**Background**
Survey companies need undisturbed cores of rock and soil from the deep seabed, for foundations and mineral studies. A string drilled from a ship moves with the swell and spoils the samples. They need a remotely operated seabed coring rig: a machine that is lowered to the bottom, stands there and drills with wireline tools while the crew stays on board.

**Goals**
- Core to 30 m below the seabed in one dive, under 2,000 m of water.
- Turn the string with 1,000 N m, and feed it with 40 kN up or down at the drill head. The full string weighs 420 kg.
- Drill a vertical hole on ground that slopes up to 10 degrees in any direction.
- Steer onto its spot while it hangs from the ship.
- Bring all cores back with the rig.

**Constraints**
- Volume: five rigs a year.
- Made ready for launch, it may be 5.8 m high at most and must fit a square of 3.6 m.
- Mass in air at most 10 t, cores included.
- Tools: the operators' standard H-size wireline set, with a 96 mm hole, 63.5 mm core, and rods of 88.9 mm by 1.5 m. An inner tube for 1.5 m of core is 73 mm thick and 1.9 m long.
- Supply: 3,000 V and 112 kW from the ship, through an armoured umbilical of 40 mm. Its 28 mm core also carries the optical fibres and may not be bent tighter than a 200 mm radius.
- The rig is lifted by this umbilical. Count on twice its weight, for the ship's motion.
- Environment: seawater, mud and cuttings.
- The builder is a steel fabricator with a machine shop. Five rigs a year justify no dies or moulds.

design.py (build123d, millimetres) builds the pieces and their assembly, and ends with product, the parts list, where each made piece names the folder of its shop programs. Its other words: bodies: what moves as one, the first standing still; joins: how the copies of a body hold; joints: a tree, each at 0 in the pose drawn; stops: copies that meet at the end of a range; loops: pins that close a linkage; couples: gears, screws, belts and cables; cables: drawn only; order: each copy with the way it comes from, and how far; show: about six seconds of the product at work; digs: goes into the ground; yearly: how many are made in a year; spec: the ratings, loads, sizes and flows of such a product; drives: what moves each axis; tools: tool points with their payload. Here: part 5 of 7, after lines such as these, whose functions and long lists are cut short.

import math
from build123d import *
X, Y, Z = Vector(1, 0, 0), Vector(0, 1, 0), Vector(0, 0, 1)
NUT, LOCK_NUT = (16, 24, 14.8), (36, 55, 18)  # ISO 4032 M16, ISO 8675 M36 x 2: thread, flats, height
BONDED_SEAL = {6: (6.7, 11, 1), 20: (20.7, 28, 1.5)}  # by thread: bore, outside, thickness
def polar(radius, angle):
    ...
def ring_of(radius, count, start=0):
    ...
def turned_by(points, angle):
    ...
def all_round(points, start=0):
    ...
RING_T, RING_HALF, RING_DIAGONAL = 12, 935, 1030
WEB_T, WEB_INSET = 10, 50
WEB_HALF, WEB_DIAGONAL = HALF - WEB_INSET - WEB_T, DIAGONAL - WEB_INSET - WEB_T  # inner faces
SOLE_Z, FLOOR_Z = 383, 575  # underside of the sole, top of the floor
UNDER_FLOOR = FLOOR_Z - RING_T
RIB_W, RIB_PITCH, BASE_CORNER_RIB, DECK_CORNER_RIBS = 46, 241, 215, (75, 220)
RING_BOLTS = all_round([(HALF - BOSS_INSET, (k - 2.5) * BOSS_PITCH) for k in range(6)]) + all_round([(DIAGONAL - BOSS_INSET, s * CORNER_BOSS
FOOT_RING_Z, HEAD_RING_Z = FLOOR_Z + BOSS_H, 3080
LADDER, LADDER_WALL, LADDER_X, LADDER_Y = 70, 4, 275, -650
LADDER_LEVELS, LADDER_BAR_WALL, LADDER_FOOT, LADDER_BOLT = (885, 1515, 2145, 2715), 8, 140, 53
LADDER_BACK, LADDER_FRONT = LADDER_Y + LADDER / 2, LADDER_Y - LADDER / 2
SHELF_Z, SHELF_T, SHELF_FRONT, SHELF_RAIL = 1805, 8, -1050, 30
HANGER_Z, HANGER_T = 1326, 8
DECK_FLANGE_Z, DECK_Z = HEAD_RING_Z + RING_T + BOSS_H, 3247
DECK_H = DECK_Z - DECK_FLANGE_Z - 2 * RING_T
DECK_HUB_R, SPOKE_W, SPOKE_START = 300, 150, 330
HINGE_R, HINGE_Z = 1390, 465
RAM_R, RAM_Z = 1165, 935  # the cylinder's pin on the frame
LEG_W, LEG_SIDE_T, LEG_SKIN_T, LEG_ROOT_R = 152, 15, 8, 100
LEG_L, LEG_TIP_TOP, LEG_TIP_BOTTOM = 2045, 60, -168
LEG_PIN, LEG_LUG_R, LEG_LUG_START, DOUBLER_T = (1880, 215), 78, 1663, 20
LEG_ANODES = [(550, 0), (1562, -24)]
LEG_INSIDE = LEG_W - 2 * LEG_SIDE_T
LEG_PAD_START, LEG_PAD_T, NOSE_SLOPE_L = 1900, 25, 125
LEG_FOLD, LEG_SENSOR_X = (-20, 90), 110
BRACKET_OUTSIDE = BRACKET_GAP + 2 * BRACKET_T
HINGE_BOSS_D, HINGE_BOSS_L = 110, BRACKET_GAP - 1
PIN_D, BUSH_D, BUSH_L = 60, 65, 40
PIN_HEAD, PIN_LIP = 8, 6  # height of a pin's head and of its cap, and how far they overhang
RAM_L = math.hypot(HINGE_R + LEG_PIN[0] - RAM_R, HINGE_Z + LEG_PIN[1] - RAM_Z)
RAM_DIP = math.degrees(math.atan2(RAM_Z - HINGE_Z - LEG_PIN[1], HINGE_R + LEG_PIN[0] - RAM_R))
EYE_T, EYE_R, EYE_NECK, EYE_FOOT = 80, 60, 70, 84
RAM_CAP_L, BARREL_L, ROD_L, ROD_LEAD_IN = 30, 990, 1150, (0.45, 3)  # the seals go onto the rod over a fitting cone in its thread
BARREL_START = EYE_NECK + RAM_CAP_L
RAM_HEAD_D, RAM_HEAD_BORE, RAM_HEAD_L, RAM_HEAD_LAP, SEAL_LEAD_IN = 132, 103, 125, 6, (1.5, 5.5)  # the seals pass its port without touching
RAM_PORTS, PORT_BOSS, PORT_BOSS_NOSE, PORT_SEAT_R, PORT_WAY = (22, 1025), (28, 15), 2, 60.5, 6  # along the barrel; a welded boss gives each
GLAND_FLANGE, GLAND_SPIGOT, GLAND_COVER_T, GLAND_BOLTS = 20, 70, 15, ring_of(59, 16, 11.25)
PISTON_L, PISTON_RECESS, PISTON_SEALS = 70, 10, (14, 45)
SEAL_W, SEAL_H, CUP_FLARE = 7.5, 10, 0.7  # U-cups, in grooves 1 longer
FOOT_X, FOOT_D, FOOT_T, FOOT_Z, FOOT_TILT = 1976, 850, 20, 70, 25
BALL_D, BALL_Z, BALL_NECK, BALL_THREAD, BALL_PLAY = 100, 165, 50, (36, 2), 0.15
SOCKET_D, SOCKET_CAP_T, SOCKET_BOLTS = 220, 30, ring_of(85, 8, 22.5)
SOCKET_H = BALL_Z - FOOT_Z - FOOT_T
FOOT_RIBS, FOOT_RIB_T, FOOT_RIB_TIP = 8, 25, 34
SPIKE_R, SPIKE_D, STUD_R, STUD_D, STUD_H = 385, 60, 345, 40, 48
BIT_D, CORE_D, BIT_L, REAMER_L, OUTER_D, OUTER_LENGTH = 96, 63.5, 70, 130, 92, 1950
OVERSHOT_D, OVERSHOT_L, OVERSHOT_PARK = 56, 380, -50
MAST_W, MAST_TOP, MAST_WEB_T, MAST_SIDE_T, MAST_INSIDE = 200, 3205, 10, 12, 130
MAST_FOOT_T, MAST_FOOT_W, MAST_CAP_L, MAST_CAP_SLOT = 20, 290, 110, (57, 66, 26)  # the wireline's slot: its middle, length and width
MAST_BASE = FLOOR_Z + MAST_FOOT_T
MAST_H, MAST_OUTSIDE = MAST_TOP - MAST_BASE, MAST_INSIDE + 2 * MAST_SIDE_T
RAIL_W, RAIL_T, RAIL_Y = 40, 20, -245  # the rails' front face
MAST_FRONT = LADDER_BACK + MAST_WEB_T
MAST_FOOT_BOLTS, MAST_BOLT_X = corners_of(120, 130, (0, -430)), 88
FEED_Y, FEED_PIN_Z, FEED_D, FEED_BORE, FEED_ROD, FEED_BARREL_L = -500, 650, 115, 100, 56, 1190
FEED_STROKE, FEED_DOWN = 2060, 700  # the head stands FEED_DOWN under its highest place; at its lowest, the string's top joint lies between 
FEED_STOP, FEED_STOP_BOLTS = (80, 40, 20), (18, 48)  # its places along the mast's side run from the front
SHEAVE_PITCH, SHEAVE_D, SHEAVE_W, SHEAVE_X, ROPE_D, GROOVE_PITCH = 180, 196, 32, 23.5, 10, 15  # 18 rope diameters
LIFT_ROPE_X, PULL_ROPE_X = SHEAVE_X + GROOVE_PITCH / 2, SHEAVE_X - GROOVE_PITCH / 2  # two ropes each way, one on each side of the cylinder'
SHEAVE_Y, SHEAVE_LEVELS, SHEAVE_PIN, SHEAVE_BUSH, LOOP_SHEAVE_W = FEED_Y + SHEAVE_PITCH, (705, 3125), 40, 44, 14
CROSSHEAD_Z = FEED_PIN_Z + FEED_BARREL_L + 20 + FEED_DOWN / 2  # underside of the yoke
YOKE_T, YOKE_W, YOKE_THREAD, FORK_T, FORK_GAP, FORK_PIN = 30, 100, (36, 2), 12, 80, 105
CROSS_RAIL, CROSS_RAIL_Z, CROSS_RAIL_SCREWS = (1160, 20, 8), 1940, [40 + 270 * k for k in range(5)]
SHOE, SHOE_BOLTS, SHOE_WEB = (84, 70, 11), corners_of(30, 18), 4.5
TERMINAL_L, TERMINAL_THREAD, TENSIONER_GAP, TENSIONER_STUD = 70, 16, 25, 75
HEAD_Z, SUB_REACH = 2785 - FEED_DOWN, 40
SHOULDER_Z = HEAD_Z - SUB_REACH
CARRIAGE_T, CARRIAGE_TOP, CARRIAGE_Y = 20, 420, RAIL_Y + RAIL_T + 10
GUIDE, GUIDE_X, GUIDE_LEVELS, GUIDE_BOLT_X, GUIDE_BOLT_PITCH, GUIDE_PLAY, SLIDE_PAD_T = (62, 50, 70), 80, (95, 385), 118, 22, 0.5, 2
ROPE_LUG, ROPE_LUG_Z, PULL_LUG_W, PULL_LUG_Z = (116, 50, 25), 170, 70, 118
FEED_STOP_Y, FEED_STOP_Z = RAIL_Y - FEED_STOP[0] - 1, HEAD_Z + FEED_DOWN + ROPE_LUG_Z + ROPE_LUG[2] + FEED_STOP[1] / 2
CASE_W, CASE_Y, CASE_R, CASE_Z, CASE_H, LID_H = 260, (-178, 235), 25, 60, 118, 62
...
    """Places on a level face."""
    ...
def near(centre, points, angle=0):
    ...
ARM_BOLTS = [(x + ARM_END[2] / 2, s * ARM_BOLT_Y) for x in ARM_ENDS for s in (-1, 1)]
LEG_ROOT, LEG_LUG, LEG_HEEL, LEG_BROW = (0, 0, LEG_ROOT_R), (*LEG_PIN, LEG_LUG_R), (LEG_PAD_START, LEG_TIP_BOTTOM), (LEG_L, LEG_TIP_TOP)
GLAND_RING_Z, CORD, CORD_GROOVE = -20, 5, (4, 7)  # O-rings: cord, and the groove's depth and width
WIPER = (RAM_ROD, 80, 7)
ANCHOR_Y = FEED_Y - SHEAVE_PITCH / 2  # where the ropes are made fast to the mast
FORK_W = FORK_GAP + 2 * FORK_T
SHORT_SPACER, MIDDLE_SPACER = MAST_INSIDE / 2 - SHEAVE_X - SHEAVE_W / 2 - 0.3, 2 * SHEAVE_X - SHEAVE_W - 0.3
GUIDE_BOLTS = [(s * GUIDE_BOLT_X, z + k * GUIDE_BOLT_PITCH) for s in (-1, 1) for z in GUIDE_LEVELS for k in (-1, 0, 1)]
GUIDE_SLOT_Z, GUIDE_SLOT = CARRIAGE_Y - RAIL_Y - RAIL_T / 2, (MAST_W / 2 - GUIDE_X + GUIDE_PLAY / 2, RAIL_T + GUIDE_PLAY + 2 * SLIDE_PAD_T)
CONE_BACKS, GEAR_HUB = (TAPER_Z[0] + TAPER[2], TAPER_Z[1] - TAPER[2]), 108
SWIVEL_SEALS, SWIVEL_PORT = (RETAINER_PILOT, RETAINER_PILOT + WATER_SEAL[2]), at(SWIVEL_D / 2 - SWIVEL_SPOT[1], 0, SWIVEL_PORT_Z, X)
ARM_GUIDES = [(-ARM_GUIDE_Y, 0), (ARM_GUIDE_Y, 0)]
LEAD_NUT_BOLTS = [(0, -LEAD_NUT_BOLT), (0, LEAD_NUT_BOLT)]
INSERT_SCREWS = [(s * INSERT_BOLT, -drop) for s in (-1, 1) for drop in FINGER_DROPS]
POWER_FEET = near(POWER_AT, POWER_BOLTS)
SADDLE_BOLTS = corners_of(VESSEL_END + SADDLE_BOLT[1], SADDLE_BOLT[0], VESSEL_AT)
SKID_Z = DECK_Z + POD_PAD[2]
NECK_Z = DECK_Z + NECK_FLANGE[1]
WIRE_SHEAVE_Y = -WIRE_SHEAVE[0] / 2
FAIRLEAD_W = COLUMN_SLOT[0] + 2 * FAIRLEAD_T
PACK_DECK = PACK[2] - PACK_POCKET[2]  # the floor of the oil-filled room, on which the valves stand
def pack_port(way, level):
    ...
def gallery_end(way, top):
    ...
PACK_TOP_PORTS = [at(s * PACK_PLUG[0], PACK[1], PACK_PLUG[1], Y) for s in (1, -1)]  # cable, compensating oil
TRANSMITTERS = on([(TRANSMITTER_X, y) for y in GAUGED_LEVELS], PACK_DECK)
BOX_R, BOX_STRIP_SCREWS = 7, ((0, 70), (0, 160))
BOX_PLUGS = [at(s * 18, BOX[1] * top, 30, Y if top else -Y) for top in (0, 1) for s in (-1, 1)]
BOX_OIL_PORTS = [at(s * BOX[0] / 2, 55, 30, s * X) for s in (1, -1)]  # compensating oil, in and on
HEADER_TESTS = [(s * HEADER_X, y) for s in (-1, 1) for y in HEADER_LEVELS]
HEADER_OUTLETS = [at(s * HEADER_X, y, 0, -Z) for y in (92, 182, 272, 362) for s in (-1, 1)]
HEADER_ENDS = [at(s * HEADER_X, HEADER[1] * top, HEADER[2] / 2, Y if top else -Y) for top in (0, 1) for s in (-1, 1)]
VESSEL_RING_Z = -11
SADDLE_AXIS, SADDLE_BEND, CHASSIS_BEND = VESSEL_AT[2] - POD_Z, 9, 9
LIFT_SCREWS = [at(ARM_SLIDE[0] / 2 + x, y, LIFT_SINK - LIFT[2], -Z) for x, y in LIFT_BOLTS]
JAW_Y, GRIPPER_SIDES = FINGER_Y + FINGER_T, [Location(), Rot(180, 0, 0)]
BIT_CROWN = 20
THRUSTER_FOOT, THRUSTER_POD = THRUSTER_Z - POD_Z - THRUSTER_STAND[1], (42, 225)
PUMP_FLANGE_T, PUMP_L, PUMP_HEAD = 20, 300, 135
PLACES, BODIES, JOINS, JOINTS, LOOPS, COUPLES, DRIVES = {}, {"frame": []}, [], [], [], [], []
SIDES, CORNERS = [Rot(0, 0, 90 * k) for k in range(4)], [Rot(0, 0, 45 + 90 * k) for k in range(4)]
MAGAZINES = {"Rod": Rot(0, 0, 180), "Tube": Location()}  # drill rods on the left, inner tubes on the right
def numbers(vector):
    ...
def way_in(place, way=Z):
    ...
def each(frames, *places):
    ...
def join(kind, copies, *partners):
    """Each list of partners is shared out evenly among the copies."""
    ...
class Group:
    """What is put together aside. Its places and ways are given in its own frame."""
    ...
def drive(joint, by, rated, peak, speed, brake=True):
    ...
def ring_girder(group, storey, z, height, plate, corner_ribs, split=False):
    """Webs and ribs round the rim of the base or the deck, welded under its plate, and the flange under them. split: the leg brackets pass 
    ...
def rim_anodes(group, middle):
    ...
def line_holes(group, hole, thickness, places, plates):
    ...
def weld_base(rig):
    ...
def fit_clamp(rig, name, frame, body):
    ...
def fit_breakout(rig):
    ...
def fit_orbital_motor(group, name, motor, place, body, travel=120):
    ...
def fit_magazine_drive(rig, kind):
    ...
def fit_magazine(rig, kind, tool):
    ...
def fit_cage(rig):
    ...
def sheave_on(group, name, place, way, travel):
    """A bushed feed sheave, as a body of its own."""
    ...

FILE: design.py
def mast_sheaves(group, name, z):
    for side, word in ((-1, "left"), (1, "right")):
        sheave_on(group, f"{word} {name}", at(side * SHEAVE_X, SHEAVE_Y, z, X), Z, 250)
        group.put("Short spacer", at(side * (MAST_INSIDE / 2 - 0.15), SHEAVE_Y, z, -side * X), Z, 250)
    group.put("Middle spacer", at(-MIDDLE_SPACER / 2, SHEAVE_Y, z, X), Z, 250)
    group.pin("Mast pin", "Medium pin cap", SHEAVE_PIN, MAST_OUTSIDE, at(MAST_OUTSIDE / 2, SHEAVE_Y, z, X))


def build_crosshead():
    cross, pin_z = Group("crosshead", Pos(0, FEED_Y, CROSSHEAD_Z), "crosshead"), YOKE_T + FORK_PIN
    yoke = cross.put("Crosshead yoke", at(-FORK_W / 2))
    cross.put("Crosshead cheek", [at(x, 0, YOKE_T, X) for x in (-FORK_W / 2, FORK_GAP / 2)], Z, weld=yoke)
    for side, word in ((-1, "left"), (1, "right")):
        sheave_on(cross, f"{word} crosshead sheave", at(side * SHEAVE_X, 0, pin_z, X), Z, 200)
    cross.put("Loop sheave", at(-LOOP_SHEAVE_W / 2, 0, pin_z, X), Z, 200, "loop sheave")
    cross.joint("loop sheave", "hinge", "crosshead", "loop sheave", (0, 0, pin_z), X)
    cross.put("Crosshead pin", at(0, 0, pin_z, X), travel=FORK_W + 20)
    shoes = [at(s * FORK_W / 2, 0, pin_z, s * X) for s in (-1, 1)]
    cross.put("Crosshead shoe", shoes, travel=30)
    cross.screws(6, 16, each(shoes, *on(SHOE_BOLTS, SHOE_WEB)))
    return cross


def fit_mast(rig):
    mast = Group("mast")
    web = mast.put("Mast web", at(0, MAST_FRONT, MAST_BASE, -Y))
    sides = mast.put("Mast side", [at(x, MAST_FRONT, MAST_BASE, X) for x in (-MAST_OUTSIDE / 2, MAST_INSIDE / 2)], Y, weld=web)
    mast.put("Mast rail", [at(s * (MAST_W - RAIL_W) / 2, RAIL_Y, MAST_BASE, Y, Z) for s in (-1, 1)], weld=sides)
    mast.put("Mast foot", at(z=FLOOR_Z), -Z, weld=(web, sides[:1], sides[1:]))
    mast.put("Mast cap", at(0, LADDER_BACK, MAST_TOP, Z, Y), weld=(web, sides[:1], sides[1:]))
    for side, word in ((-1, "left"), (1, "right")):
        mast.put("Rope terminal", at(side * PULL_ROPE_X, ANCHOR_Y, MAST_BASE), travel=30)
        stud = Group(f"{word} rope tensioner", Pos(side * LIFT_ROPE_X, ANCHOR_Y, MAST_TOP))  # its two nuts take up the slack, and share the load between the ropes
        stud.put("Rope stud", at(0, 0, -TENSIONER_GAP, -Z))
        stud.put("Nut M16", at(z=-NUT[2]), travel=60)
        mast.fit(stud, -Z, 60)
        mast.put("Nut M16", stud.frame * at(z=MAST_FOOT_T), travel=40)
    cross = build_crosshead()
    ram = cross.put_unit([("Feed barrel", at(z=FEED_PIN_Z - CROSSHEAD_Z), "frame"), ("Feed rod", at(), None)], -Z, 60)
    mast.fit(cross, [Y * 110, Z * 2700])
    mast.put("Short spacer", [at(s * (MAST_INSIDE / 2 - 0.15), FEED_Y, FEED_PIN_Z, -s * X) for s in (-1, 1)], [Y * 130, Z * 60])
    mast.pin("Mast pin", "Medium pin cap", SHEAVE_PIN, MAST_OUTSIDE, at(MAST_OUTSIDE / 2, FEED_Y, FEED_PIN_Z, X))
    mast.put("Crosshead rail", [at(s * MAST_INSIDE / 2, FEED_Y, CROSS_RAIL_Z, -s * X, Z) for s in (-1, 1)], Z, 1300)
    mast.screws(6, 20, [at(s * MAST_OUTSIDE / 2, FEED_Y, CROSS_RAIL_Z + z, s * X) for s in (-1, 1) for z in CROSS_RAIL_SCREWS])
    mast_sheaves(mast, "bottom sheave", SHEAVE_LEVELS[0])
    fit_head(mast)
    mast.put("Feed stop", [at(s * MAST_INSIDE / 2, FEED_STOP_Y, FEED_STOP_Z, -s * X) for s in (-1, 1)], Z, 250)
    mast.screws(12, 30, [at(s * MAST_OUTSIDE / 2, FEED_STOP_Y + y, FEED_STOP_Z, s * X) for s in (-1, 1) for y in FEED_STOP_BOLTS], "Bolt")
    mast_sheaves(mast, "top sheave", SHEAVE_LEVELS[1])
    rig.fit(mast, Z, 3200)
    rig.screws(12, 35, on(MAST_FOOT_BOLTS, MAST_BASE), "Bolt")
    rig.screws(8, 20, [at(s * MAST_BOLT_X, MAST_FRONT, z, Y) for s in (-1, 1) for z in LADDER_LEVELS])
    rig.joint("feed", "slide", "frame", "carriage", (0, RAIL_Y, HEAD_Z), -Z, (-FEED_DOWN, FEED_STROKE - FEED_DOWN))
    rig.joint("feed stroke", "slide", "frame", "crosshead", (0, FEED_Y, CROSSHEAD_Z), Z, (-FEED_DOWN / 2, (FEED_STROKE - FEED_DOWN) / 2))
    COUPLES.append({"follows": "feed stroke", "drive": "feed", "ratio": 0.5, "cable": True})
    drive("feed", ram, 40000, 40000, 200)  # 100/56, reeved 2 to 1: 57 kN up at 210 bar, and 49 down, relieved at 125; guides and sheaves take a fifth


def build_gearbox():
    frame = Pos(0, 0, HEAD_Z)
    box, shell, pinion = Group("gearbox", frame, "carriage"), Group("gear case", frame, "carriage"), Group("pinion", frame, "pinion")
    case = shell.put("Gear case", at())
    shell.put("Oil seal", at(z=OIL_SEAL_Z), travel=130, press=case)
    shell.put("Spindle bearing cup", at(z=TAPER_Z[0]), travel=130, press=case)
    teeth = pinion.put("Drive pinion", at(0, PINION_Y))
    for z, way in zip(PINION_BEARING_Z, (-Z, Z)):  # each is pressed on by its inner ring, with the pinion's other end on the anvil
        rings = pinion.put_unit([("Pinion bearing outer ring", at(0, PINION_Y, z), "carriage"), ("Pinion bearing inner ring", at(0, PINION_Y, z), "pinion")], way, 120)
        join("press", rings[1:], teeth)
    spindle = box.put("Spindle", at(), body="spindle")
    box.put("Spindle key", at(GEAR_SEAT / 2 - KEY_SINK, 0, (GEAR_Z + CONE_BACKS[1]) / 2, X, Z), travel=30, body="spindle", press=spindle)
    gear = box.put("Spindle gear", at(z=GEAR_Z), body="spindle", press=spindle)
    for z, up in zip(TAPER_Z, (Z, -Z)):
        box.put("Spindle bearing cone", at(0, 0, z, up), -up, 130, "spindle", press=spindle)
    box.fit(pinion, Y, 100)  # its bearings straddle the wheel's rim, so it is meshed from the side, and the case slides over both shafts
    box.fit(shell, -Z)
    box.put("Dowel", on(LID_DOWELS, LID_Z - DOWEL_L / 2), travel=40, press=case)
    cover = Group("gear lid", frame, "carriage")
    lid = cover.put("Gear lid", at())  # lid and motor flange are laid on anaerobic flange sealant
    cover.put("Bearing shim", at(z=TAPER_Z[1]), -Z, 60)
    cover.put("Spindle bearing cup", at(0, 0, TAPER_Z[1], -Z), -Z, 60, press=lid)
    box.fit(cover)
    box.screws(12, 80, on(LID_BOLTS, LID_TOP))
    box.screws(12, 60, on(MOTOR_END_BOLTS, MOTOR_SEAT_Z))
    box.put("Oil seal", at(0, 0, LID_TOP - RETAINER_PILOT, -Z), Z, 80, press=lid)
    box.put("Small plug", at(0, CASE_Y[1], CASE_DRAIN_Z, Y), travel=30)
    box.put("Small adaptor", at(*CASE_OIL_PORT, LID_TOP), travel=30)
    box.put("Speed probe", at(0, CASE_Y[1], GEAR_Z + GEAR_W / 2, Y), travel=60)
    box.put("Seal retainer", at(z=LID_TOP), travel=80)
    swivel = Group("swivel", frame * Pos(0, 0, SWIVEL_Z), "carriage")
    housing = swivel.put("Water swivel", at())
    for z in SWIVEL_SEALS[::-1]:
        swivel.put("Water seal", at(z=z), -Z, 50, press=housing)
    swivel.put("Medium adaptor", SWIVEL_PORT, travel=30)
    swivel.put("Wireline gland", at(z=SWIVEL_H), travel=30)
    box.fit(swivel, Z, 100)
    box.screws(8, 35, on(SWIVEL_BOLTS, SWIVEL_Z + SWIVEL_FLANGE[1]))
    motor = box.put_unit([("Drill motor", at(0, PINION_Y, MOTOR_SEAT_Z), None), ("Drill motor shaft", at(0, PINION_Y, MOTOR_SEAT_Z), "pinion")], Z, 150)
    join("press", motor[1:], teeth)  # the motors' shafts are a light press fit, and their keys carry the torque
    box.screws(16, 45, on([(s * SAE_C_BOLTS / 2, PINION_Y) for s in (-1, 1)], MOTOR_SEAT_Z + 20))
    box.joint("spindle", "hinge", "carriage", "spindle", (0, 0, GEAR_Z), -Z)
    box.joint("spindle pinion", "hinge", "carriage", "pinion", (0, PINION_Y, GEAR_Z), -Z)
    COUPLES.append({"follows": "spindle pinion", "drive": "spindle", "ratio": -WHEEL_TEETH / PINION_TEETH, "between": teeth + gear})
    drive("spindle", motor, 1000, 1100, 4320, False)  # 107 cm3 at 210 bar and 250 L/min, geared 56 to 18
    return box


def fit_head(mast):
    head, back = Group("head", Pos(0, 0, HEAD_Z), "carriage"), CARRIAGE_Y + CARRIAGE_T
    plate = head.put("Carriage plate", at(0, back, 0, -Y))
    head.put("Carriage cheek", [at(x, 0, 0, X) for x in (-CASE_W / 2 - CHEEK_T, CASE_W / 2)], Y, weld=plate)
    head.put("Rope lug", at(0, CARRIAGE_Y, ROPE_LUG_Z, Z, -Y), -Y, weld=plate)
    head.put("Pull lug", at(0, CARRIAGE_Y, PULL_LUG_Z, Z, -Y), -Y, weld=plate)
    for k, place in enumerate([at(s * GUIDE_X, CARRIAGE_Y, z, -Y, s * X) for s in (-1, 1) for z in GUIDE_LEVELS], 1):
        guide = Group(f"guide {k}", head.frame * place, head.body)
        block = guide.put("Guide block", at())
        guide.put("Slide pad", [at(0, 0, GUIDE_SLOT_Z + s * GUIDE_SLOT[1] / 2, -s * Z) for s in (-1, 1)], -X, 30, glue=block)
        head.fit(guide, -Y)
    head.screws(12, 45, [at(x, back, z, Y) for x, z in GUIDE_BOLTS])
    rope = SHEAVE_Y + SHEAVE_PITCH / 2
    head.put("Rope terminal", [place for s in (-1, 1) for place in (at(s * LIFT_ROPE_X, rope, ROPE_LUG_Z + ROPE_LUG[2]), at(s * PULL_ROPE_X, rope, PULL_LUG_Z, -Z))], travel=30)
    head.fit(build_gearbox(), Y, 500)
    head.screws(16, 35, [at(s * (CASE_W / 2 + CHEEK_T), y, z, s * X) for s in (-1, 1) for y, z in CHEEK_BOLTS], "Bolt")
    head.put("Overshot", at(z=OVERSHOT_PARK), -Z, OVERSHOT_L, "overshot")
    head.put("Saver sub", at(), -Z, 150, "spindle")  # locked, and made up harder than the rods, so that it stays when they are unscrewed
    barrel = Group("core barrel", Pos(0, 0, SHOULDER_Z - OUTER_LENGTH), "spindle")
    barrel.put("Outer tube", at(z=OUTER_LENGTH))
    barrel.put("Reaming shell", at(z=BIT_L), -Z, 60)
    bit = barrel.put("Core bit", at(), -Z, 60)
    barrel.put("Inner tube", at(z=BIT_CROWN), Z, OUTER_LENGTH, rests=bit)
    head.fit(barrel, -Z, 100)
    mast.fit(head, Z, 1300)


def fit_arm(rig, kind):
    name = f"{kind.lower()} arm"
    frame = MAGAZINES[kind] * Pos(0, 0, BED_Z[kind])
    arm, slide = Group(name, frame), Group(f"{name} slide", frame, name)
    outer_face, middle = ARM_ENDS[1] + ARM_END[2], at(ARM_SLIDE_X, 0, ARM_AXIS, X)
    inner, outer = at(ARM_ENDS[0], 0, ARM_AXIS, X), at(outer_face, 0, ARM_AXIS, -X, -Y)
    block = slide.put("Arm slide", middle)
    slide.put("Guide bush", [middle * at(x, y, s * (ARM_SLIDE[0] / 2 - ARM_BUSH[2]), s * Z) for s in (-1, 1) for x, y in ARM_GUIDES], travel=50, press=block)
    hand, fingers = f"{name} lift", [f"{name} finger", f"{name} second finger"]
    hoist, table, grip = at(LIFT_X, 0, LIFT_TOP), at(LIFT_X, 0, GRIPPER_Z), at(GRIPPER_X, 0, GRIPPER_Z)
    lift = slide.put_unit([("Lift body", hoist, None), ("Lift table", table, hand)], -Z, 80)
    slide.screws(8, 110, each([hoist], *LIFT_SCREWS))
    slide.joint(hand, "slide", name, hand, (LIFT_X, 0, GRIPPER_Z), Z, (0, LIFT_STROKE))
    gripper = slide.put_unit([("Gripper body", grip, hand), *[("Gripper slide", grip * side, finger) for side, finger in zip(GRIPPER_SIDES, fingers)]], -X, 80)
    slide.screws(8, 35, [table * at(-0.5, y, z, X) for y, z in GRIPPER_BOLTS], body=hand)
    for side, finger in zip((1, -1), fingers):
        tong = Group(finger, frame * at(GRIP_X, side * FINGER_Y, GRIPPER_Z, side * Y, -side * X), finger)
        tong.put("Finger", at())
        tong.put("Insert shim", at(-INSERT[0] / 2, -FINGER_DROPS[1], 0, -Z), travel=20)
        tong.put(f"{kind} insert", [at(0, -drop - INSERT[1] / 2, -shim, Y) for drop, shim in zip(FINGER_DROPS, (0, INSERT_SHIM_T))], -Z, 20)
        tong.screws(6, 20, on(INSERT_SCREWS, FINGER_T - INSERT_SINK))
        slide.fit(tong, -Z, 80)
        slide.screws(10, 45, [at(GRIP_X + x, side * (JAW_Y + GRIPPER_JAW[0]), GRIPPER_Z + z, side * Y) for x, z in FINGER_BOLTS], body=finger)
        tong.joint(finger, "slide", hand, finger, (0, 0, 0), -Z, (0, GRIPPER_STROKE))
    nut = middle * Pos(0, 0, ARM_SLIDE[0] / 2)
    lead = slide.put_unit([("Lead nut", nut, None), ("Lead screw", inner, f"{name} screw")], X, 720)
    slide.screws(6, 20, [nut * Pos(x, y, LEAD_FLANGE[1]) for x, y in LEAD_NUT_BOLTS])
    end = arm.put("Arm inner end", inner)
    arm.put("Lead screw bush", inner * Pos(0, 0, ARM_END[2]), travel=30, press=end)
    arm.put("Arm guide", [inner * Pos(x, y, ARM_END[2] - ARM_GUIDE_SINK) for x, y in ARM_GUIDES], travel=30)
    arm.screws(10, 30, [inner * at(x, y, 0, -Z) for x, y in ARM_GUIDES])
    arm.fit(slide, X, 760)
    cap = Group(f"{name} motor end", frame * outer)
    cap.put("Lead screw head bush", at(z=ARM_END[2]), travel=30, press=cap.put("Arm motor end", at()))
    arm.fit(cap, X, 60)
    arm.screws(10, 30, [outer * at(x, y, 0, -Z) for x, y in ARM_GUIDES])
    motor = fit_orbital_motor(arm, "Arm motor", ARM_MOTOR, at(outer_face, 0, ARM_AXIS, X), f"{name} screw", 60)
    join("press", motor[1:], lead[1:])
    rig.fit(arm, [Z * -2, way_in(frame, X) * 1000])
    rig.screws(10, 30, each([frame], *on(ARM_BOLTS, RING_T)))
    raised = {"after": {"feed": 10 - FEED_DOWN}} if kind == "Rod" else {}  # both arms go to the hole under the raised head, once the string is off it
    arm.joint(name, "slide", "frame", name, (ARM_SLIDE_X, 0, ARM_AXIS), -X, (0, ARM_STROKE), **raised)
    arm.joint(f"{name} screw", "hinge", "frame", f"{name} screw", (ARM_SLIDE_X, 0, ARM_AXIS), X)
    COUPLES.append({"follows": f"{name} screw", "drive": name, "ratio": 360 / LEAD, "between": lead[::-1], "unit": True})
    COUPLES.append({"follows": fingers[1], "drive": fingers[0], "ratio": 1, "between": gripper[:0:-1], "unit": True})
    drive(name, motor, 2000, 2200, 100)  # 8 cm3, relieved at 50 bar, on a 5 mm lead that locks itself
    drive(hand, lift, 3000, 4000, 20)  # 16 mm bore at 210 bar, held by its check valve: it lifts a tool out of its pocket and carries it clear of the tray
    drive(fingers[0], gripper[:2], 3000, 3000, 20)  # the sum of both fingers, held by the gripper's check valve


def fit_board(group, place):
    spots = [place * Pos(x, y) for x, y in BOARD_HOLES]
    group.put("Standoff", spots, travel=20)
    group.put("Node board", place * Pos(0, 0, STANDOFF_H), travel=100)
    group.screws(3, 6, [spot * Pos(0, 0, STANDOFF_H + BOARD[2]) for spot in spots])


def close_box(group, name, depth, bolts, d, length):
    for layer, z in (("gasket", depth), ("pane", depth + GASKET_FITTED), ("lid", depth + GASKET_FITTED + PANE_T)):
        group.put(f"{name} {layer}", at(z=z), travel=30)
    group.screws(d, length, on(bolts, depth + GASKET_FITTED + PANE_T + PACK_LID_T))


PACK_FRAMES = {which: at(*place, X if which == "module" else -Y) for which, place in PACK_PLACES.items()}


def fit_valve_pack(group, which, used, plate, way):
    pack = Group(f"{which} valve pack", PACK_FRAMES[which])
    block = pack.put("Valve block", at())
    pack.put("Valve cartridge", on([(0, y) for y in VALVE_LEVELS], PACK_DECK), travel=170)
    pack.put("Pressure transmitter", TRANSMITTERS, travel=90)
    pack.put("Expander plug", [pack_port("P", y) for y in VALVE_LEVELS], travel=20, press=block)
    fit_board(pack, at(*BOARD_AT, PACK_DECK, Z, Y))
    pack.put("Small adaptor", [pack_port(port, y) for port in "AB" for y in VALVE_LEVELS[:used]] + PACK_TOP_PORTS[1:], travel=30)
    if used < len(VALVE_LEVELS):
        pack.put("Small plug", [pack_port(port, y) for port in "AB" for y in VALVE_LEVELS[used:]], travel=30)
    pack.put("Medium adaptor", [gallery_end(port, 0) for port in "PT"], travel=30)
    pack.put("Medium plug", [gallery_end(port, 1) for port in "PT"], travel=30)
    pack.put("Bulkhead connector", PACK_TOP_PORTS[:1], travel=30)
    close_box(pack, "Pack", PACK[2], PACK_BOLTS, 6, 35)
    group.fit(pack, way)
    group.screws(10, 30, [PACK_FRAMES[which] * at(x, -plate, z, -Y) for x, z in PACK_FEET], reach=100)


def bolt_down(group, piece, place, bolts, d, length, way=Z, travel=200, reach=410, foot=TANK_FOOT_T):
    group.put(piece, place, way, travel)
    group.screws(d, length, [place * Pos(x, y, foot) for x, y in bolts], "Bolt", reach=reach)


def earth(group, place):
    group.put("Earth lug", place, travel=110)
    group.screws(6, 10, [place * Pos(0, 0, LUG[2])], reach=100)


def aimed(x, y, aim, z, up):
    return at(x, y, z, up, Vector(*polar(1, aim)))


def screw_on(group, piece, place, plate, way=None, reach=10):
    """A lamp or a sensor, screwed from the other side of its plate."""
    group.put(piece, place, way, 30)
    group.screws(8, 20, [place * at(x, y, -plate, -Z) for x, y in turned_by(FOOT_BOLTS, 90)], reach=reach)


def hang_compensator(group, x, y, z, plate, way=-Z):
    unit = Group(f"compensator {len(PLACES.get('Compensator', [])) + 1}", Pos(x, y, z))
    body = unit.put("Compensator", at())
    unit.put("Compensator gauge", at(), Vector(*polar(1, GAUGE_AIM)), 40, glue=body)
    unit.put("Compensator cap", at(), Z, 60)
    group.fit(unit, way, 30)
    group.screws(8, 20, on(near((x, y), COMPENSATOR_BOLTS), z + plate), "Bolt")


def fit_sensor_hub(rig, place):
    rig.put("Sensor hub", place, travel=250)
    rig.screws(10, 90, each([place], *on(DECK_BOX_BOLTS, DECK_BOX[2])), "Bolt", reach=100)


HEADER_FRAME, BOX_FRAME = at(*HEADER_AT, -Y), at(*BOX_AT, -Y)
COMPENSATORS = [(s * LADDER_X + t * COMPENSATOR_X, COMPENSATOR_Y) for s in (-1, 1) for t in (-1, 1)]

def fit_hydraulics(rig):
    for piece, spot, bolts in (("Oil reservoir", RESERVOIR_AT, RESERVOIR_BOLTS), ("Water pump", WATER_PUMP_AT, WATER_PUMP_BOLTS), ("Accumulator", ACCUMULATOR_AT, ACCUMULATOR_BOLTS),
                               ("Oil cooler", COOLER_AT, COOLER_BOLTS)):
        bolt_down(rig, piece, at(*spot, FLOOR_Z), bolts, 10, 25)
    fit_sensor_hub(rig, at(*BASE_BOX_AT, UNDER_FLOOR, -Z))
    screw_on(rig, "Camera", aimed(*HOLE_CAMERA_AT, FLOOR_Z, Z), RING_T)
    screw_on(rig, "Altimeter", aimed(*ALTIMETER_AT, UNDER_FLOOR, -Z), RING_T)
    for x, y in COMPENSATORS:
        hang_compensator(rig, x, y, HANGER_Z, HANGER_T)
    fit_valve_pack(rig, "front", 8, SHELF_T, [Z * 40, Y * -600])
    fit_valve_pack(rig, "upper", 8, RING_T, [Z * 110, Y * 900])
    for piece, (which, spot) in zip(("Leg holding block", "Feed holding block"), HOLDING_PLACES.items()):
        bolt_down(rig, piece, at(*spot, PACK_PLACES[which][2]), HOLDING_BOLTS, 8, 20, [Z * 100, Y * -150], foot=UNIT_FOOT_T)
    screw_on(rig, "Pressure sensor block", aimed(*SENSOR_BLOCK_AT, 90, SHELF_Z, Z), SHELF_T)
    header = Group("header", HEADER_FRAME)
    header.put("Header", at())
    header.put("Header face", at(z=HEADER[2]), travel=20)
    header.screws(5, 12, on(HEADER_BOLTS, HEADER[2] + HEADER_FACE[2]))
    header.put("Small plug", on(HEADER_TESTS, HEADER[2]), travel=30)
    header.put("Medium adaptor", HEADER_OUTLETS, travel=30)
    header.put("Large adaptor", HEADER_ENDS[:3], travel=30)
    header.put("Large plug", HEADER_ENDS[3:], travel=30)
    rig.fit(header, Z, 60)
    rig.screws(10, 30, [HEADER_FRAME * at(x, -SHELF_T, z, -Y) for x, z in HEADER_FEET])
    floor = BOX[2] - BOX_POCKET[2]
    rig.put("Junction box", BOX_FRAME, travel=100)
    box = Group("junction box", BOX_FRAME)
    box.steps = rig.steps
    box.put("Small bonded seal", on(BOX_FIXINGS, floor), travel=50)
    box.screws(6, 20, on(BOX_FIXINGS, floor + BONDED_SEAL[6][2]))
    box.put("Terminal strip", at(0, sum(y for _, y in BOX_STRIP_SCREWS) / 2, floor), travel=60)
    box.screws(4, 20, on(BOX_STRIP_SCREWS, floor + 15))
    box.put("Bulkhead connector", BOX_PLUGS, travel=20)
    box.put("Small adaptor", BOX_OIL_PORTS, travel=20)
    close_box(box, "Box", BOX[2], BOX_BOLTS, 5, 30)


def fit_deck(rig):
    deck, low = Group("deck"), DECK_FLANGE_Z + RING_T
    top, middle = deck.put("Deck top", at(z=DECK_Z - RING_T)), low + DECK_H / 2
    deck.put("Deck diagonal", each(CORNERS, at(SPOKE_START, WEB_T / 2, middle, -Y)), -Z, weld=top)
    deck.put("Deck spoke", each(SIDES[::2], at(SPOKE_START, WEB_T / 2, middle, -Y)), -Z, weld=top)
    flange, *_ = ring_girder(deck, "Deck", low, DECK_H, top, DECK_CORNER_RIBS)
    deck.put("Bolt boss", on(RING_BOLTS, DECK_FLANGE_Z, -Z), weld=flange)
    deck.put("Deck lug", each(CORNERS, at(WEB_DIAGONAL - 6, 0, DECK_Z, X)), Z, weld=top)
    rim_anodes(deck, middle)
    for x, d in HOSE_LANES.values():
        line_holes(deck, d + LANE_ROOM, RING_T, on([(x, HOSE_BAR_Y)], DECK_Z - RING_T), top)
    rig.fit(deck)
    rig.screws(16, 40, on(RING_BOLTS, HEAD_RING_Z, -Z), "Bolt", singly=True)
    fit_sensor_hub(rig, at(*DECK_BOX_AT, DECK_Z))
    for lamp in DECK_LAMPS:
        place = aimed(*lamp, DECK_Z, Z)
        rig.put("Deck lamp", place)
        rig.screws(8, 20, [place * Pos(x, y, UNIT_FOOT_T) for x, y in turned_by(FOOT_BOLTS, 90)])


def weld_module(pod):
    floor, half = pod.put("Module floor", at(z=POD_UNDER)), PLATE_T / 2
    neck = pod.put("Neck", at(z=NECK_Z), -Z, weld=floor)
    flange = pod.put("Neck flange", at(z=DECK_Z), -Z, weld=neck)
    skids = pod.put("Module skid", each(CORNERS, at(0, half, SKID_Z, -Y)), -Z, weld=floor)
    pod.put("Skid pad", each(CORNERS, at(POD_PAD_R, 0, DECK_Z)), -Z, weld=skids)
    run, drop = polar(1, NECK_BEAM_DIP)
    pod.put("Neck beam", each(CORNERS, at(NECK_D / 2, 0, NECK_BEAM_Z, Vector(run, 0, -drop), Vector(drop, 0, run))), own=Y, travel=100, weld=(neck, skids))
    pod.put("Neck gusset", each(SIDES[::2], at(0, half, NECK_Z, -Y)), own=X, weld=(neck, flange))
    column = pod.put("Column side", [at(x, 0, POD_Z, -X, Z) for x in (COLUMN / 2, COLUMN_WALL - COLUMN / 2)], Z, weld=floor)
    faces = pod.put("Column face", each(SIDES[::2], at(0, COLUMN / 2, POD_Z, -Y, Z)), Z, weld=(floor, column, column[::-1]))
    pod.put("Fairlead cheek", [at(x, FAIRLEAD_Y, WIRE_SHEAVE_Z, X) for x in (-FAIRLEAD_W / 2, COLUMN_SLOT[0] / 2)], -Y, 50, weld=faces[1:])
    line_holes(pod, CORE_HOLE[0], COLUMN_WALL, [at(0, COLUMN / 2 - COLUMN_WALL, CORE_HOLE[1], Y)], faces[:1])
    pod.put("Thruster stand", each(CORNERS, at(THRUSTER_R, THRUSTER_STAND_L / 2, POD_Z + THRUSTER_STAND[1] / 2, -Y)), Z, weld=floor)
    x, y, z = WINCH_AT
    cheeks = pod.put("Winch motor cheek", at(x + WINCH_INSIDE / 2, y, z, X), Z, weld=floor) + pod.put("Winch idle cheek", at(x - WINCH_INSIDE / 2 - WINCH_CHEEK_T, y, z, X), Z, weld=floor)
    pod.put("Winch bar", [at(x - WINCH_INSIDE / 2, y + u, z + v, X) for u, v in WINCH_BARS], Z, weld=(cheeks[:1], cheeks[1:]))
    posts = pod.put("Module post", each(CORNERS, at(sum(POD_POST) / 2, half, POD_Z, -Y, Z)), Z, weld=floor)
    line_holes(pod, WAY_D, POD_FLOOR_T, on(POD_WAYS, POD_UNDER), floor)
    frames = pod.put("Window frame", each(SIDES, at(WINDOW_OUT - WINDOW_T, 0, POD_Z + WINDOW_Y, X)), weld=floor)
    pod.put("Corner panel", each(CORNERS, *[at(PANEL_OUT, s * (half + PANEL_W / 2), POD_Z + POD_H / 2, X) for s in (-1, 1)]), weld=(posts, floor))
    roof = pod.put("Module roof", at(z=ROOF_UNDER))
    join("weld", column + posts + frames, roof)
    line_holes(pod, WAY_D, ROOF_T, [at(z=ROOF_UNDER)], roof)
    hub = pod.put("Roof hub", at(z=ROOF_TOP), weld=roof)
    lugs = pod.put("Roof lug", each(SIDES[::2], at(0, half, ROOF_TOP, -Y)), Z, weld=(roof, hub))
    pod.put("Lug cheek", each(SIDES[::2], *[at(ROOF_LUG[0], s * half, ROOF_TOP + ROOF_LUG[1], s * Y) for s in (-1, 1)]), travel=30, weld=lugs)
    gussets = pod.put("Roof gusset", each(CORNERS, at(0, half, ROOF_TOP, -Y)), Z, weld=(roof, hub))
    join("weld", gussets, pod.put("Ring carrier", at(z=GUARD_RING_Z)))


def fit_termination(pod):
    stem = Group("termination")
    post = stem.put("Lift stem", at(z=STEM_Z))
    flange = stem.put("Stem flange", at(z=STEM_Z), -Z, weld=post)
    stem.put("Stem gusset", each(SIDES, at(0, RING_T / 2, STEM_Z + STEM_FLANGE_T, -Y)), Z, 400, weld=(post, flange))
    collar = stem.put("Stem collar", at(z=STEM_COLLAR[1] - PLATE_T), weld=post)
    stem.put("Lift ear", [at(0, y, STEM_COLLAR[1], -Y) for y in (-STEM_D / 2, STEM_D / 2 + PLATE_T)], Z, weld=(collar, post))
    stem.put("Termination socket", at(), body="termination")
    pins = [at(0, s * (STEM_D / 2 + PLATE_T), LIFT_PIN_Z, s * Y) for s in (-1, 1)]
    stem.put("Lift pin", pins, travel=LIFT_PIN_L + 20)
    stem.screws(6, 25, each(pins, *on(LIFT_PIN_SCREWS, PIN_HEAD)))
    bullet = Group("bullet", Pos(0, 0, NOSE_Z), "termination")
    nose = bullet.put("Termination nose", at())  # its thread is set with thread locker
    cone = bullet.place("Armour cone", [at()])
    bullet.steps += [{"put": cone, "in_place": "poured"}]
    join("glue", cone, nose)
    stem.fit(bullet, Z, 60)
    stem.joint("termination", "hinge", "frame", "termination", (0, 0, LIFT_PIN_Z), Y, (-LIFT_SWING, LIFT_SWING), holds_by="load")
    pod.fit(stem, Z, 300)
    pod.screws(16, 45, on(STEM_BOLTS, STEM_Z + STEM_FLANGE_T), "Bolt", singly=True)
    pod.put("Guard ring", at(z=GUARD_RING_Z + CARRIER_RING[2]), travel=500)
    pod.screws(10, 35, on(GUARD_RING_BOLTS, GUARD_RING_Z, -Z), singly=True)


def fit_winch(pod):
    for name, y, pin, grip in (("wireline sheave", WIRE_SHEAVE_Y, "Wireline pin", COLUMN), ("fairlead sheave", FAIRLEAD_Y, "Fairlead pin", FAIRLEAD_W)):
        sheave = Group(name, at(0, y, WIRE_SHEAVE_Z, X), name)
        wheel = sheave.put("Wireline sheave", at(z=-WIRE_SHEAVE[2] / 2))
        sheave.put("Wireline bush", at(z=-WIRE_SHEAVE[2] / 2), travel=30, press=wheel)
        pod.fit(sheave, [Y * -170] * (y == WIRE_SHEAVE_Y) + [Z * 150, Y * -900])
        pod.pin(pin, "Small pin cap", WIRE_PIN, grip, at(grip / 2, y, WIRE_SHEAVE_Z, X))
        sheave.joint(name, "hinge", "frame", name, (0, 0, 0), Z)
    drum, end, cheek = Group("drum", Pos(WINCH_AT), "drum"), DRUM_L / 2 + DRUM_FLANGE[1], WINCH_INSIDE / 2 + WINCH_CHEEK_T
    tube = drum.put("Winch drum", at(-DRUM_L / 2, up=X))
    for x in (-DRUM_BAY / 2 - DIVIDER_T, DRUM_BAY / 2):
        drum.put("Drum divider", at(x - WINCH_AT[0], up=X), X, weld=tube)
    hub = drum.put("Drum drive hub", at(end, up=-X), X, 80, weld=tube)
    idle = drum.put("Drum idle hub", at(-end, up=X), -X, 80, weld=tube)
    drum.put("Drum bush", at(-end, up=X), -X, 60, press=idle)
    pod.fit(drum, -Y, 500)
    stub = drum.frame * at(-cheek, up=-X)
    pod.put("Drum stub", stub, travel=65)
    pod.screws(10, 25, [stub * Pos(x, y, STUB_FLANGE[1]) for x, y in STUB_BOLTS])
    motor = fit_orbital_motor(pod, "Winch motor", WINCH_MOTOR, drum.frame * at(cheek, up=X), "drum", 75)
    join("press", motor[1:], hub)
    drum.joint("winch", "hinge", "frame", "drum", (0, 0, 0), -X)
    # On its way from the drum the rope makes a loop round the crosshead, which gives out just what the feed takes: with the winch braked, the overshot keeps its place in the head
    pod.joint("wireline", "cord", "carriage", "overshot", (0, 0, HEAD_Z + SWIVEL_TOP), -Z, (0, 33000))
    COUPLES.append({"follows": "wireline", "drive": "winch", "ratio": math.radians(DRUM_D) / 2, "drum": tube[0]})  # that of the bare drum; the rope lies in six layers
    drive("winch", motor, 520, 560, 325)  # 315 cm3, relieved at 120 bar: 5 kN on the rope at the bare drum, 4 at the full one


THRUSTERS = [corner * at(THRUSTER_R, 0, THRUSTER_Z, Y if k % 2 else -Y, Z) for k, corner in enumerate(CORNERS)]


def fit_thrusters(pod):
    for k, place in enumerate(THRUSTERS, 1):
        name, (x, y, _) = f"thruster {k}", place.position
        unit = pod.put_unit([("Thruster", place, None), ("Propeller", place, name)], [Z * 10, Y * -0.7 * y, X * 1.3 * x])
        pod.screws(8, 20, [place * at(12 - THRUSTER_FOOT, v, u, X) for u, v in THRUSTER_BOLTS], "Bolt", singly=True)
        pod.joint(name, "hinge", "frame", name, tuple(place.position), way_in(place))
        drive(name, unit, 60, 75, 9000, False)


VESSEL_FRAME = at(*VESSEL_AT, X)
VESSEL_CAPS = [at(z=VESSEL_L / 2), at(0, 0, -VESSEL_L / 2, -Z, -X)]


def fit_vessel(pod):
    vessel = Group("pressure vessel", VESSEL_FRAME)
    vessel.put("Vessel tube", at())
    for word, place in zip(("inner", "outer"), VESSEL_CAPS):
        cap = Group(f"{word} vessel cap", VESSEL_FRAME * place)
        lid = cap.put("Vessel cap", at())
        cap.put("Vessel O-ring", at(z=VESSEL_RING_Z), -Z, 30, press=lid)
        plugs = on(VESSEL_PLUGS, VESSEL_CAP_T)
        if word == "outer":
            cap.put("Depth gauge", plugs.pop(), travel=30)
            tray = at(0, CHASSIS_Y, -VESSEL_SPIGOT, -Y, -X)
            cap.put("Vessel chassis", tray, -Z, 30)
            cap.screws(6, 16, on(CHASSIS_SCREWS, -VESSEL_SPIGOT - CHASSIS[2], -Z))
            cap.put("Power supply", tray * at(0, sum(x for x, _ in SUPPLY_SCREWS) / 2, CHASSIS[2], Z, Y), travel=50)
            cap.screws(4, 12, [tray * at(y, x, 0, -Z) for x, y in SUPPLY_SCREWS])
            earth(cap, tray * at(*CHASSIS_EARTH[::-1], CHASSIS[2], Z, Y))
            for x, y in CHASSIS_BOARDS:
                fit_board(cap, tray * at(y, x, 0, -Z, Y))
            cap.put("Computer", tray * at(0, COMPUTER_SCREWS[0][0], 0, -Z, Y), travel=60)
            cap.screws(4, 50, [tray * at(y, x, -45, -Z) for x, y in COMPUTER_SCREWS])
        cap.put("Bulkhead connector", plugs, travel=30)
        vessel.fit(cap, way_in(place), 400)
        vessel.put("Vessel saddle", place * Pos(0, -SADDLE_AXIS, VESSEL_CAP_T), travel=100)
        vessel.screws(8, 50, each([place], *on(VESSEL_BOLTS, VESSEL_CAP_T + SADDLE_T)))
    pod.fit(vessel, [Z * 70, X * -900])
    pod.screws(10, 16, on(SADDLE_BOLTS, POD_Z + SADDLE_T), "Bolt", reach=310)


PUMP_FRAME = at(POWER_AT[0] - POWER_MOTOR[1] / 2, POWER_AT[1], POD_Z + POWER_AXIS, -X)


def fit_module(rig):
    pod = Group("module")
    weld_module(pod)
    screw_on(pod, "Sonar", aimed(*SONAR_AT, POD_UNDER, -Z), POD_FLOOR_T, reach=100)
    screw_on(pod, "Beacon", aimed(*BEACON_AT, ROOF_TOP, Z), ROOF_T, reach=100)
    for x, y in POD_COMPENSATORS:
        hang_compensator(pod, x, y, ROOF_UNDER, ROOF_T, [Z * -30, Y * 100, Z * -100])
    fit_termination(pod)
    fit_winch(pod)
    fit_thrusters(pod)
    bolt_down(pod, "Power motor", at(*POWER_AT, POD_Z), POWER_BOLTS, 16, 40, [Z * 70, Y * 900])
    pod.put("Nut M16", on(POWER_FEET, POD_UNDER, -Z), travel=40)
    pod.put("Main pump", PUMP_FRAME, [X * -70, Y * -60, X * -550])
    pod.screws(16, 45, [PUMP_FRAME * Pos(x, y, PUMP_FLANGE_T) for x, y in PUMP_BOLTS], "Bolt")
    fit_vessel(pod)
    bolt_down(pod, "Pressure filter", at(*FILTER_AT, POD_Z), FILTER_BOLTS, 10, 25, [Z * 70, X * -500])
    bolt_down(pod, "Transformer", at(*TRANSFORMER_AT, POD_Z), TRANSFORMER_BOLTS, 10, 25, [Z * 70, X * 900])
    screw_on(pod, "Drain manifold", aimed(*DRAIN_BLOCK_AT, POD_Z, Z), POD_FLOOR_T, [Z * 70, Y * 400], reach=100)
    fit_valve_pack(pod, "module", 6, POD_FLOOR_T, [Z * 95, X * 500])
    bolt_down(pod, "Power junction box", at(*POWER_BOX_AT, ROOF_UNDER, -Z), POWER_BOX_BOLTS, 8, 20, [Z * -90, Y * 600], reach=110, foot=UNIT_FOOT_T)
    earth(pod, at(*ROOF_EARTH, ROOF_UNDER, -Z))  # on a spot that is left bare
    for piece, units in (("Module lamp", POD_LAMPS), ("Camera", CAMERAS)):
        for unit in units:
            screw_on(pod, piece, aimed(*unit, ROOF_UNDER, -Z), ROOF_T, [Z * -90, X * -0.2 * unit[0]])
    for side in SIDES:
        guard = side * at(WINDOW_OUT, 0, POD_Z + WINDOW_Y, X)
        pod.put("Guard mesh", guard, travel=50)
        pod.put("Guard frame", guard * Pos(0, 0, MESH_T), travel=50)
        pod.screws(6, 16, [guard * Pos(x, y, MESH_T + GUARD_T) for x, y in GUARD_BOLTS])
    rig.fit(pod)
    rig.screws(12, 25, on(NECK_BOLTS, NECK_Z), "Bolt", singly=True)
    rig.screws(12, 25, on(all_round(near((POD_PAD_R, 0), POD_PAD_BOLTS), 45), SKID_Z), "Bolt", singly=True)


def along_edge(a, b):
    """A place on the edge of a leg's side from corner a to corner b, with z into the leg."""
    c, s = math.cos(heading(a, b)), math.sin(heading(a, b))
    radius = (*a, 0)[2]
    return at(a[0] + radius * s, 0, a[1] - radius * c, Vector(-s, 0, c), Vector(c, 0, s))


def build_foot(k, frame):
    foot, sole = Group(f"foot {k}", frame * Pos(FOOT_X, 0, BALL_Z - HINGE_Z), f"foot {k}"), FOOT_Z - BALL_Z
    disc = foot.put("Foot disc", at(z=sole))
    socket = foot.put("Foot socket", at(), weld=disc)
    foot.put("Foot rib", [Rot(0, 0, 360 * i / FOOT_RIBS) * at(0, FOOT_RIB_T / 2, -SOCKET_H, -Y) for i in range(FOOT_RIBS)], Z, weld=(disc, socket))
    foot.put("Foot spike", on(ring_of(SPIKE_R, FOOT_RIBS), sole, -Z), weld=disc)
    foot.put("Foot stud", on(ring_of(STUD_R, FOOT_RIBS, 180 / FOOT_RIBS), sole, -Z), weld=disc)
    foot.put("Ball stud", at(), body=f"leg {k}")
    foot.put("Socket cap", at())
    foot.screws(12, 50, on(SOCKET_BOLTS, SOCKET_CAP_T))
    foot.joint(f"foot {k}", "ball", f"leg {k}", f"foot {k}", (0, 0, 0), Z, (-FOOT_TILT, FOOT_TILT), slack=True)
    return foot


def build_leg(k, frame):
    leg, inside = Group(f"leg {k}", frame, f"leg {k}"), LEG_INSIDE / 2
    near_side = leg.put("Leg side", at(0, -inside, 0, -Y))
    leg.put("Leg doubler", at(0, DOUBLER_T - inside, 0, -Y), Y, weld=near_side)
    bottom = along_edge(LEG_ROOT, LEG_HEEL)
    skins = []
    for piece, place in (("Leg top", at(z=LEG_ROOT_R - LEG_SKIN_T)), ("Leg bottom", bottom), ("Leg pad", at(LEG_PAD_START, 0, LEG_TIP_BOTTOM)), ("Leg nose", at(LEG_L, 0, LEG_TIP_BOTTOM, -X, Z)), ("Leg brow", along_edge(LEG_BROW, LEG_LUG))):
        skins += leg.put(piece, place, Y, weld=near_side)
    far = Group(f"leg {k} far side", frame, f"leg {k}")
    far_side = far.put("Leg side", at(0, LEG_W / 2, 0, -Y))
    far.put("Leg doubler", at(0, inside, 0, -Y), weld=far_side)
    leg.fit(far, Y)
    join("weld", skins, far_side)
    boss = leg.put("Hinge boss", at(0, HINGE_BOSS_L / 2, 0, -Y), weld=(near_side, far_side))
    leg.put("Pin bush", [at(0, s * (HINGE_BOSS_L / 2 - BUSH_L), 0, s * Y) for s in (-1, 1)], travel=60, press=boss)
    leg.put("Anode", [at(x, s * LEG_W / 2, z, s * Y) for s in (-1, 1) for x, z in LEG_ANODES], travel=30)
    sensor = bottom * Pos(LEG_SENSOR_X, 0, LEG_SKIN_T)
    leg.put("Leg tilt sensor", sensor, way_in(bottom, -X), 250)
    leg.screws(8, 20, [sensor * at(x, y, -LEG_SKIN_T, -Z) for x, y in turned_by(FOOT_BOLTS, 90)])
    leg.fit(build_foot(k, frame), -Z, 60)
    leg.put("Lock nut", at(FOOT_X, 0, LEG_TIP_BOTTOM + LEG_PAD_T), [Z * 60, X * -120, Z * 400])
    return leg


RAM_WAY = Vector(math.cos(math.radians(RAM_DIP)), 0, -math.sin(math.radians(RAM_DIP)))
RAM_FRAME = at(RAM_R, 0, RAM_Z, RAM_WAY, RAM_WAY.cross(Y))


def build_cylinder(k, corner):
    ram, rod = Group(f"cylinder {k}", corner * RAM_FRAME, f"barrel {k}"), Group(f"rod {k}", corner * RAM_FRAME, f"rod {k}")
    mouth, piston_z = BARREL_START + BARREL_L + RAM_HEAD_L, RAM_L - EYE_NECK - ROD_L + PISTON_RECESS - PISTON_L
    barrel = ram.put("Cylinder barrel", at(z=BARREL_START))
    cap = ram.put("Cylinder cap", at(z=EYE_NECK), -Z, 30, weld=barrel)
    collar = ram.put("Cylinder head", at(z=BARREL_START + BARREL_L), Z, 30, weld=barrel)
    ram.put("Port boss", [at(PORT_SEAT_R, 0, BARREL_START + z, X) for z in RAM_PORTS], travel=30, weld=barrel + collar)
    bar = rod.put("Cylinder rod", at(z=RAM_L - EYE_NECK - ROD_L))
    for group, piece, z, way, seat in ((ram, "Cylinder eye", 0, Z, cap), (rod, "Rod eye", RAM_L, -Z, bar)):
        eye = group.put(piece, at(0, EYE_T / 2, z, -Y, way), -way, 30, weld=seat)
        for side in (-1, 1):
            group.put("Pin bush", at(0, 0, z, side * Y), travel=60, press=eye)
    cover = Group(f"gland cover {k}", ram.frame * Pos(0, 0, mouth + GLAND_FLANGE), ram.body)
    plate = cover.put("Gland cover", at())
    cover.put("Wiper", at(z=GLAND_COVER_T - WIPER[2]), travel=20, press=plate)
    rod.fit(cover, -Z, 400)
    gland = Group(f"gland {k}", ram.frame * Pos(0, 0, mouth), ram.body)
    guide = gland.put("Gland", at())
    gland.put("Gland O-ring", at(z=GLAND_RING_Z), -Z, 70, press=guide)
    gland.put("Rod seal", at(0, 0, GLAND_FLANGE, -Z), Z, 30, press=guide)
    rod.fit(gland, -Z, 400)
    piston = Group(f"piston {k}", ram.frame * Pos(0, 0, piston_z), rod.body)
    head = piston.put("Piston", at())
    piston.put("Piston seal", at(0, 0, PISTON_SEALS[0] + SEAL_H + 1, -Z), -Z, 40, press=head)
    piston.put("Piston seal", at(z=PISTON_SEALS[1]), Z, 40, press=head)
    rod.fit(piston, -Z, 30)
    rod.put("Large bonded seal", at(0, 0, piston_z + 22, -Z), travel=40)
    rod.screws(20, 70, [at(0, 0, piston_z + 22 - BONDED_SEAL[20][2], -Z)])
    ram.fit(rod, Z, 450)
    ram.screws(8, 55, on(GLAND_BOLTS, mouth + GLAND_FLANGE + GLAND_COVER_T), singly=True)
    ram.put("Port elbow", [at(PORT_SEAT_R + PORT_BOSS[1], 0, BARREL_START + z, X, -Z) for z in RAM_PORTS], travel=30)
    drive(f"cylinder stroke {k}", barrel + head, 150000, 165000, 40)  # 100 mm bore at 210 bar, held both ways by counterbalance valves, and by the valves in its elbows if a hose bursts
    return ram


def fit_leg(rig, k, corner):
    frame, across = corner * Pos(HINGE_R, 0, HINGE_Z), way_in(corner, Y)
    leg = build_leg(k, frame)
    rig.fit(leg, way_in(corner, X), 300)
    outside = -BRACKET_OUTSIDE / 2
    rig.pin("Bracket pin", "Large pin cap", PIN_D, BRACKET_OUTSIDE, corner * at(HINGE_R, outside, HINGE_Z, -Y, -X), keepers=True)
    ram = build_cylinder(k, corner)
    rig.fit(ram, Z, 200)
    rig.put("Cylinder spacer", [corner * at(RAM_R, s * (EYE_T / 2 + 0.25), RAM_Z, s * Y) for s in (-1, 1)], Z, 160)
    rig.pin("Bracket pin", "Large pin cap", PIN_D, BRACKET_OUTSIDE, corner * at(RAM_R, outside, RAM_Z, -Y))
    tip = Group(f"leg {k} tip", frame, leg.body)
    tip.steps = rig.steps
    tip.pin("Leg pin", "Large pin cap", PIN_D, LEG_W, at(LEG_PIN[0], -LEG_W / 2, LEG_PIN[1], -Y, -Z), keepers=True)
    leg.joint(f"leg {k}", "hinge", "frame", leg.body, (0, 0, 0), -Y, LEG_FOLD)
    ram.joint(f"cylinder swing {k}", "hinge", "frame", ram.body, (0, 0, 0), Y, (-18, 98))
    ram.joint(f"cylinder stroke {k}", "slide", ram.body, f"rod {k}", (0, 0, 0), Z, (-715, 140))
    LOOPS.append({"between": [f"rod {k}", leg.body], "at": leg.point(LEG_PIN[0], 0, LEG_PIN[1]), "axis": numbers(across)})


def build_rig():
    rig = Group("rig")
    weld_base(rig)
    fit_clamp(rig, "lower", at(0, 0, UNDER_FLOOR, -Z), "frame")
    fit_breakout(rig)
    for kind in MAGAZINES:
        fit_magazine_drive(rig, kind)
    for k, corner in enumerate(CORNERS, 1):
        fit_leg(rig, k, corner)
    fit_cage(rig)
    fit_mast(rig)
    fit_hydraulics(rig)
    for kind, tool in zip(MAGAZINES, ("Drill rod", "Inner tube")):
        fit_magazine(rig, kind, tool)
        fit_arm(rig, kind)
    fit_deck(rig)
    fit_module(rig)
    return rig.steps


ORDER = build_rig()


# Hoses and cables: diameter, bend radius and finish
SUCTION, DRILLING, MAIN, FEED = (64, 194, "black rubber"), (36, 114, "black rubber"), (29, 89, "black rubber"), (21, 69, "black rubber")  # DN 51, 25, 19 and 12
WATER, THRUST, SERVICE, PILOT = (23, 70, "black rubber"), (16, 54, "dark grey rubber"), (12, 39, "dark grey rubber"), (9, 29, "dark grey rubber")  # DN 16, 10, 6 and 4
POWER, TRUNK, SIGNAL = (29, 89, "black rubber"), (12, 39, "black rubber"), (9, 29, "black rubber")
EARTH = "#9cc23a plastic"
LOOP_Y, LOOP_TOP, LOOP_Z = 400, 60, 1460  # the head's hanging loops

# Each route lists its straights by where they end; a bare letter ends level with the far port, and two make one slanted straight. The lines are tied to the frame as they go, and the ties are not drawn
ROUTES = {
    "suction": "z2400 xy",
    "pump": "z4060 xy",
    "drill pressure": "x-460 z3500 y x",
    "drill return": "x-860 z1400 x-240 z3380 y340 x y",
    "cooler": "x-860 yz",
    "drill drain": "y360 z2320 y500 x-200 y860 x-60 z3360 x y",
    "header pressure": "x-100 z3620 y-440 z3260 y-700 z3080 y x",
    "header return": "y320 x240 z1020 y520 x z700 y",
    "accumulator": "z1400 x y580 z740 y",
    "bleed": "x-100 z y440 x",
    "case drain": "x-780 y160 x-420 y20 z3540 y300 x-160 z x",
    "thruster drain": "x-240 z3220 y840 x-620 y z",
    "front pack A": "y-540 z1660 x160 y x",
    "front pack B": "y-600 z1840 x120 z1700 y x",
    "upper pack A": "y-700 x y",
    "upper pack B": "y-560 z1780 y-700 x z2077 y",
    "module pack A": "y-520 x z3280 y",
    "module pack B": "y-580 x800 z3280 x y",
    "gauge A": "y-820 z1960 x z",
    "gauge B": "y-760 z1780 y-820 z x",
    "cooler water": "x100 z840 y900 x-500 z x",
    "water": "z1380 y420 z3120 x-280 z3520 x y",
    "leg 1 valve A": "x-20 y",
    "leg 1 valve B": "x-420 y-600 x-120 y-680 z x",
    "leg 1 A": "y-640 x180 y-500 x100 z740 y-240 x360 y240 z x460 y440 x",
    "leg 1 B": "y-660 x180 y-580 x100 z620 x260 y460 x-100 y540 z x-20 y",
    "leg 2 valve A": "x60 z2000 y x-20 z",
    "leg 2 valve B": "x-420 z1720 x-220 y-660 z x",
    "leg 2 A": "y-700 x200 y-560 x280 z600 y560 x-120 z y660 x-600 y",
    "leg 2 B": "y-680 z1820 x-180 y-600 x-260 z600 y120 x-180 y440 x-520 z x",
    "leg 3 valve A": "x0 y-920 z1840 y-1000 z y",
    "leg 3 valve B": "x-440 z1760 y-700 x y-560 z",
    "leg 3 A": "y-740 x320 y-660 z960 y-500 x163 z x-480 y-600 x",
    "leg 3 B": "y-660 z1760 x-180 y-520 x-100 z620 x-180 z y",
    "leg 4 valve A": "x-20 y-720 z2080 y-800 z y",
    "leg 4 valve B": "x-420 y-640 x-320 y-720 z1840 x z",
    "leg 4 A": "y-760 x420 z1760 x220 y-600 z960 y-520 z x140 y",
    "leg 4 B": "y-760 z1820 y z1680 y-520 x100 z620 x180 z y-600 x",
    "lower clamp A": "x-420 y-600 x-280 z1880 y-520 z620 x-200 z480 y-300 z400 x z",
    "lower clamp B": "x20 y-700 x-200 y-480 x-100 z620 x-180 z380 y-320 x z",
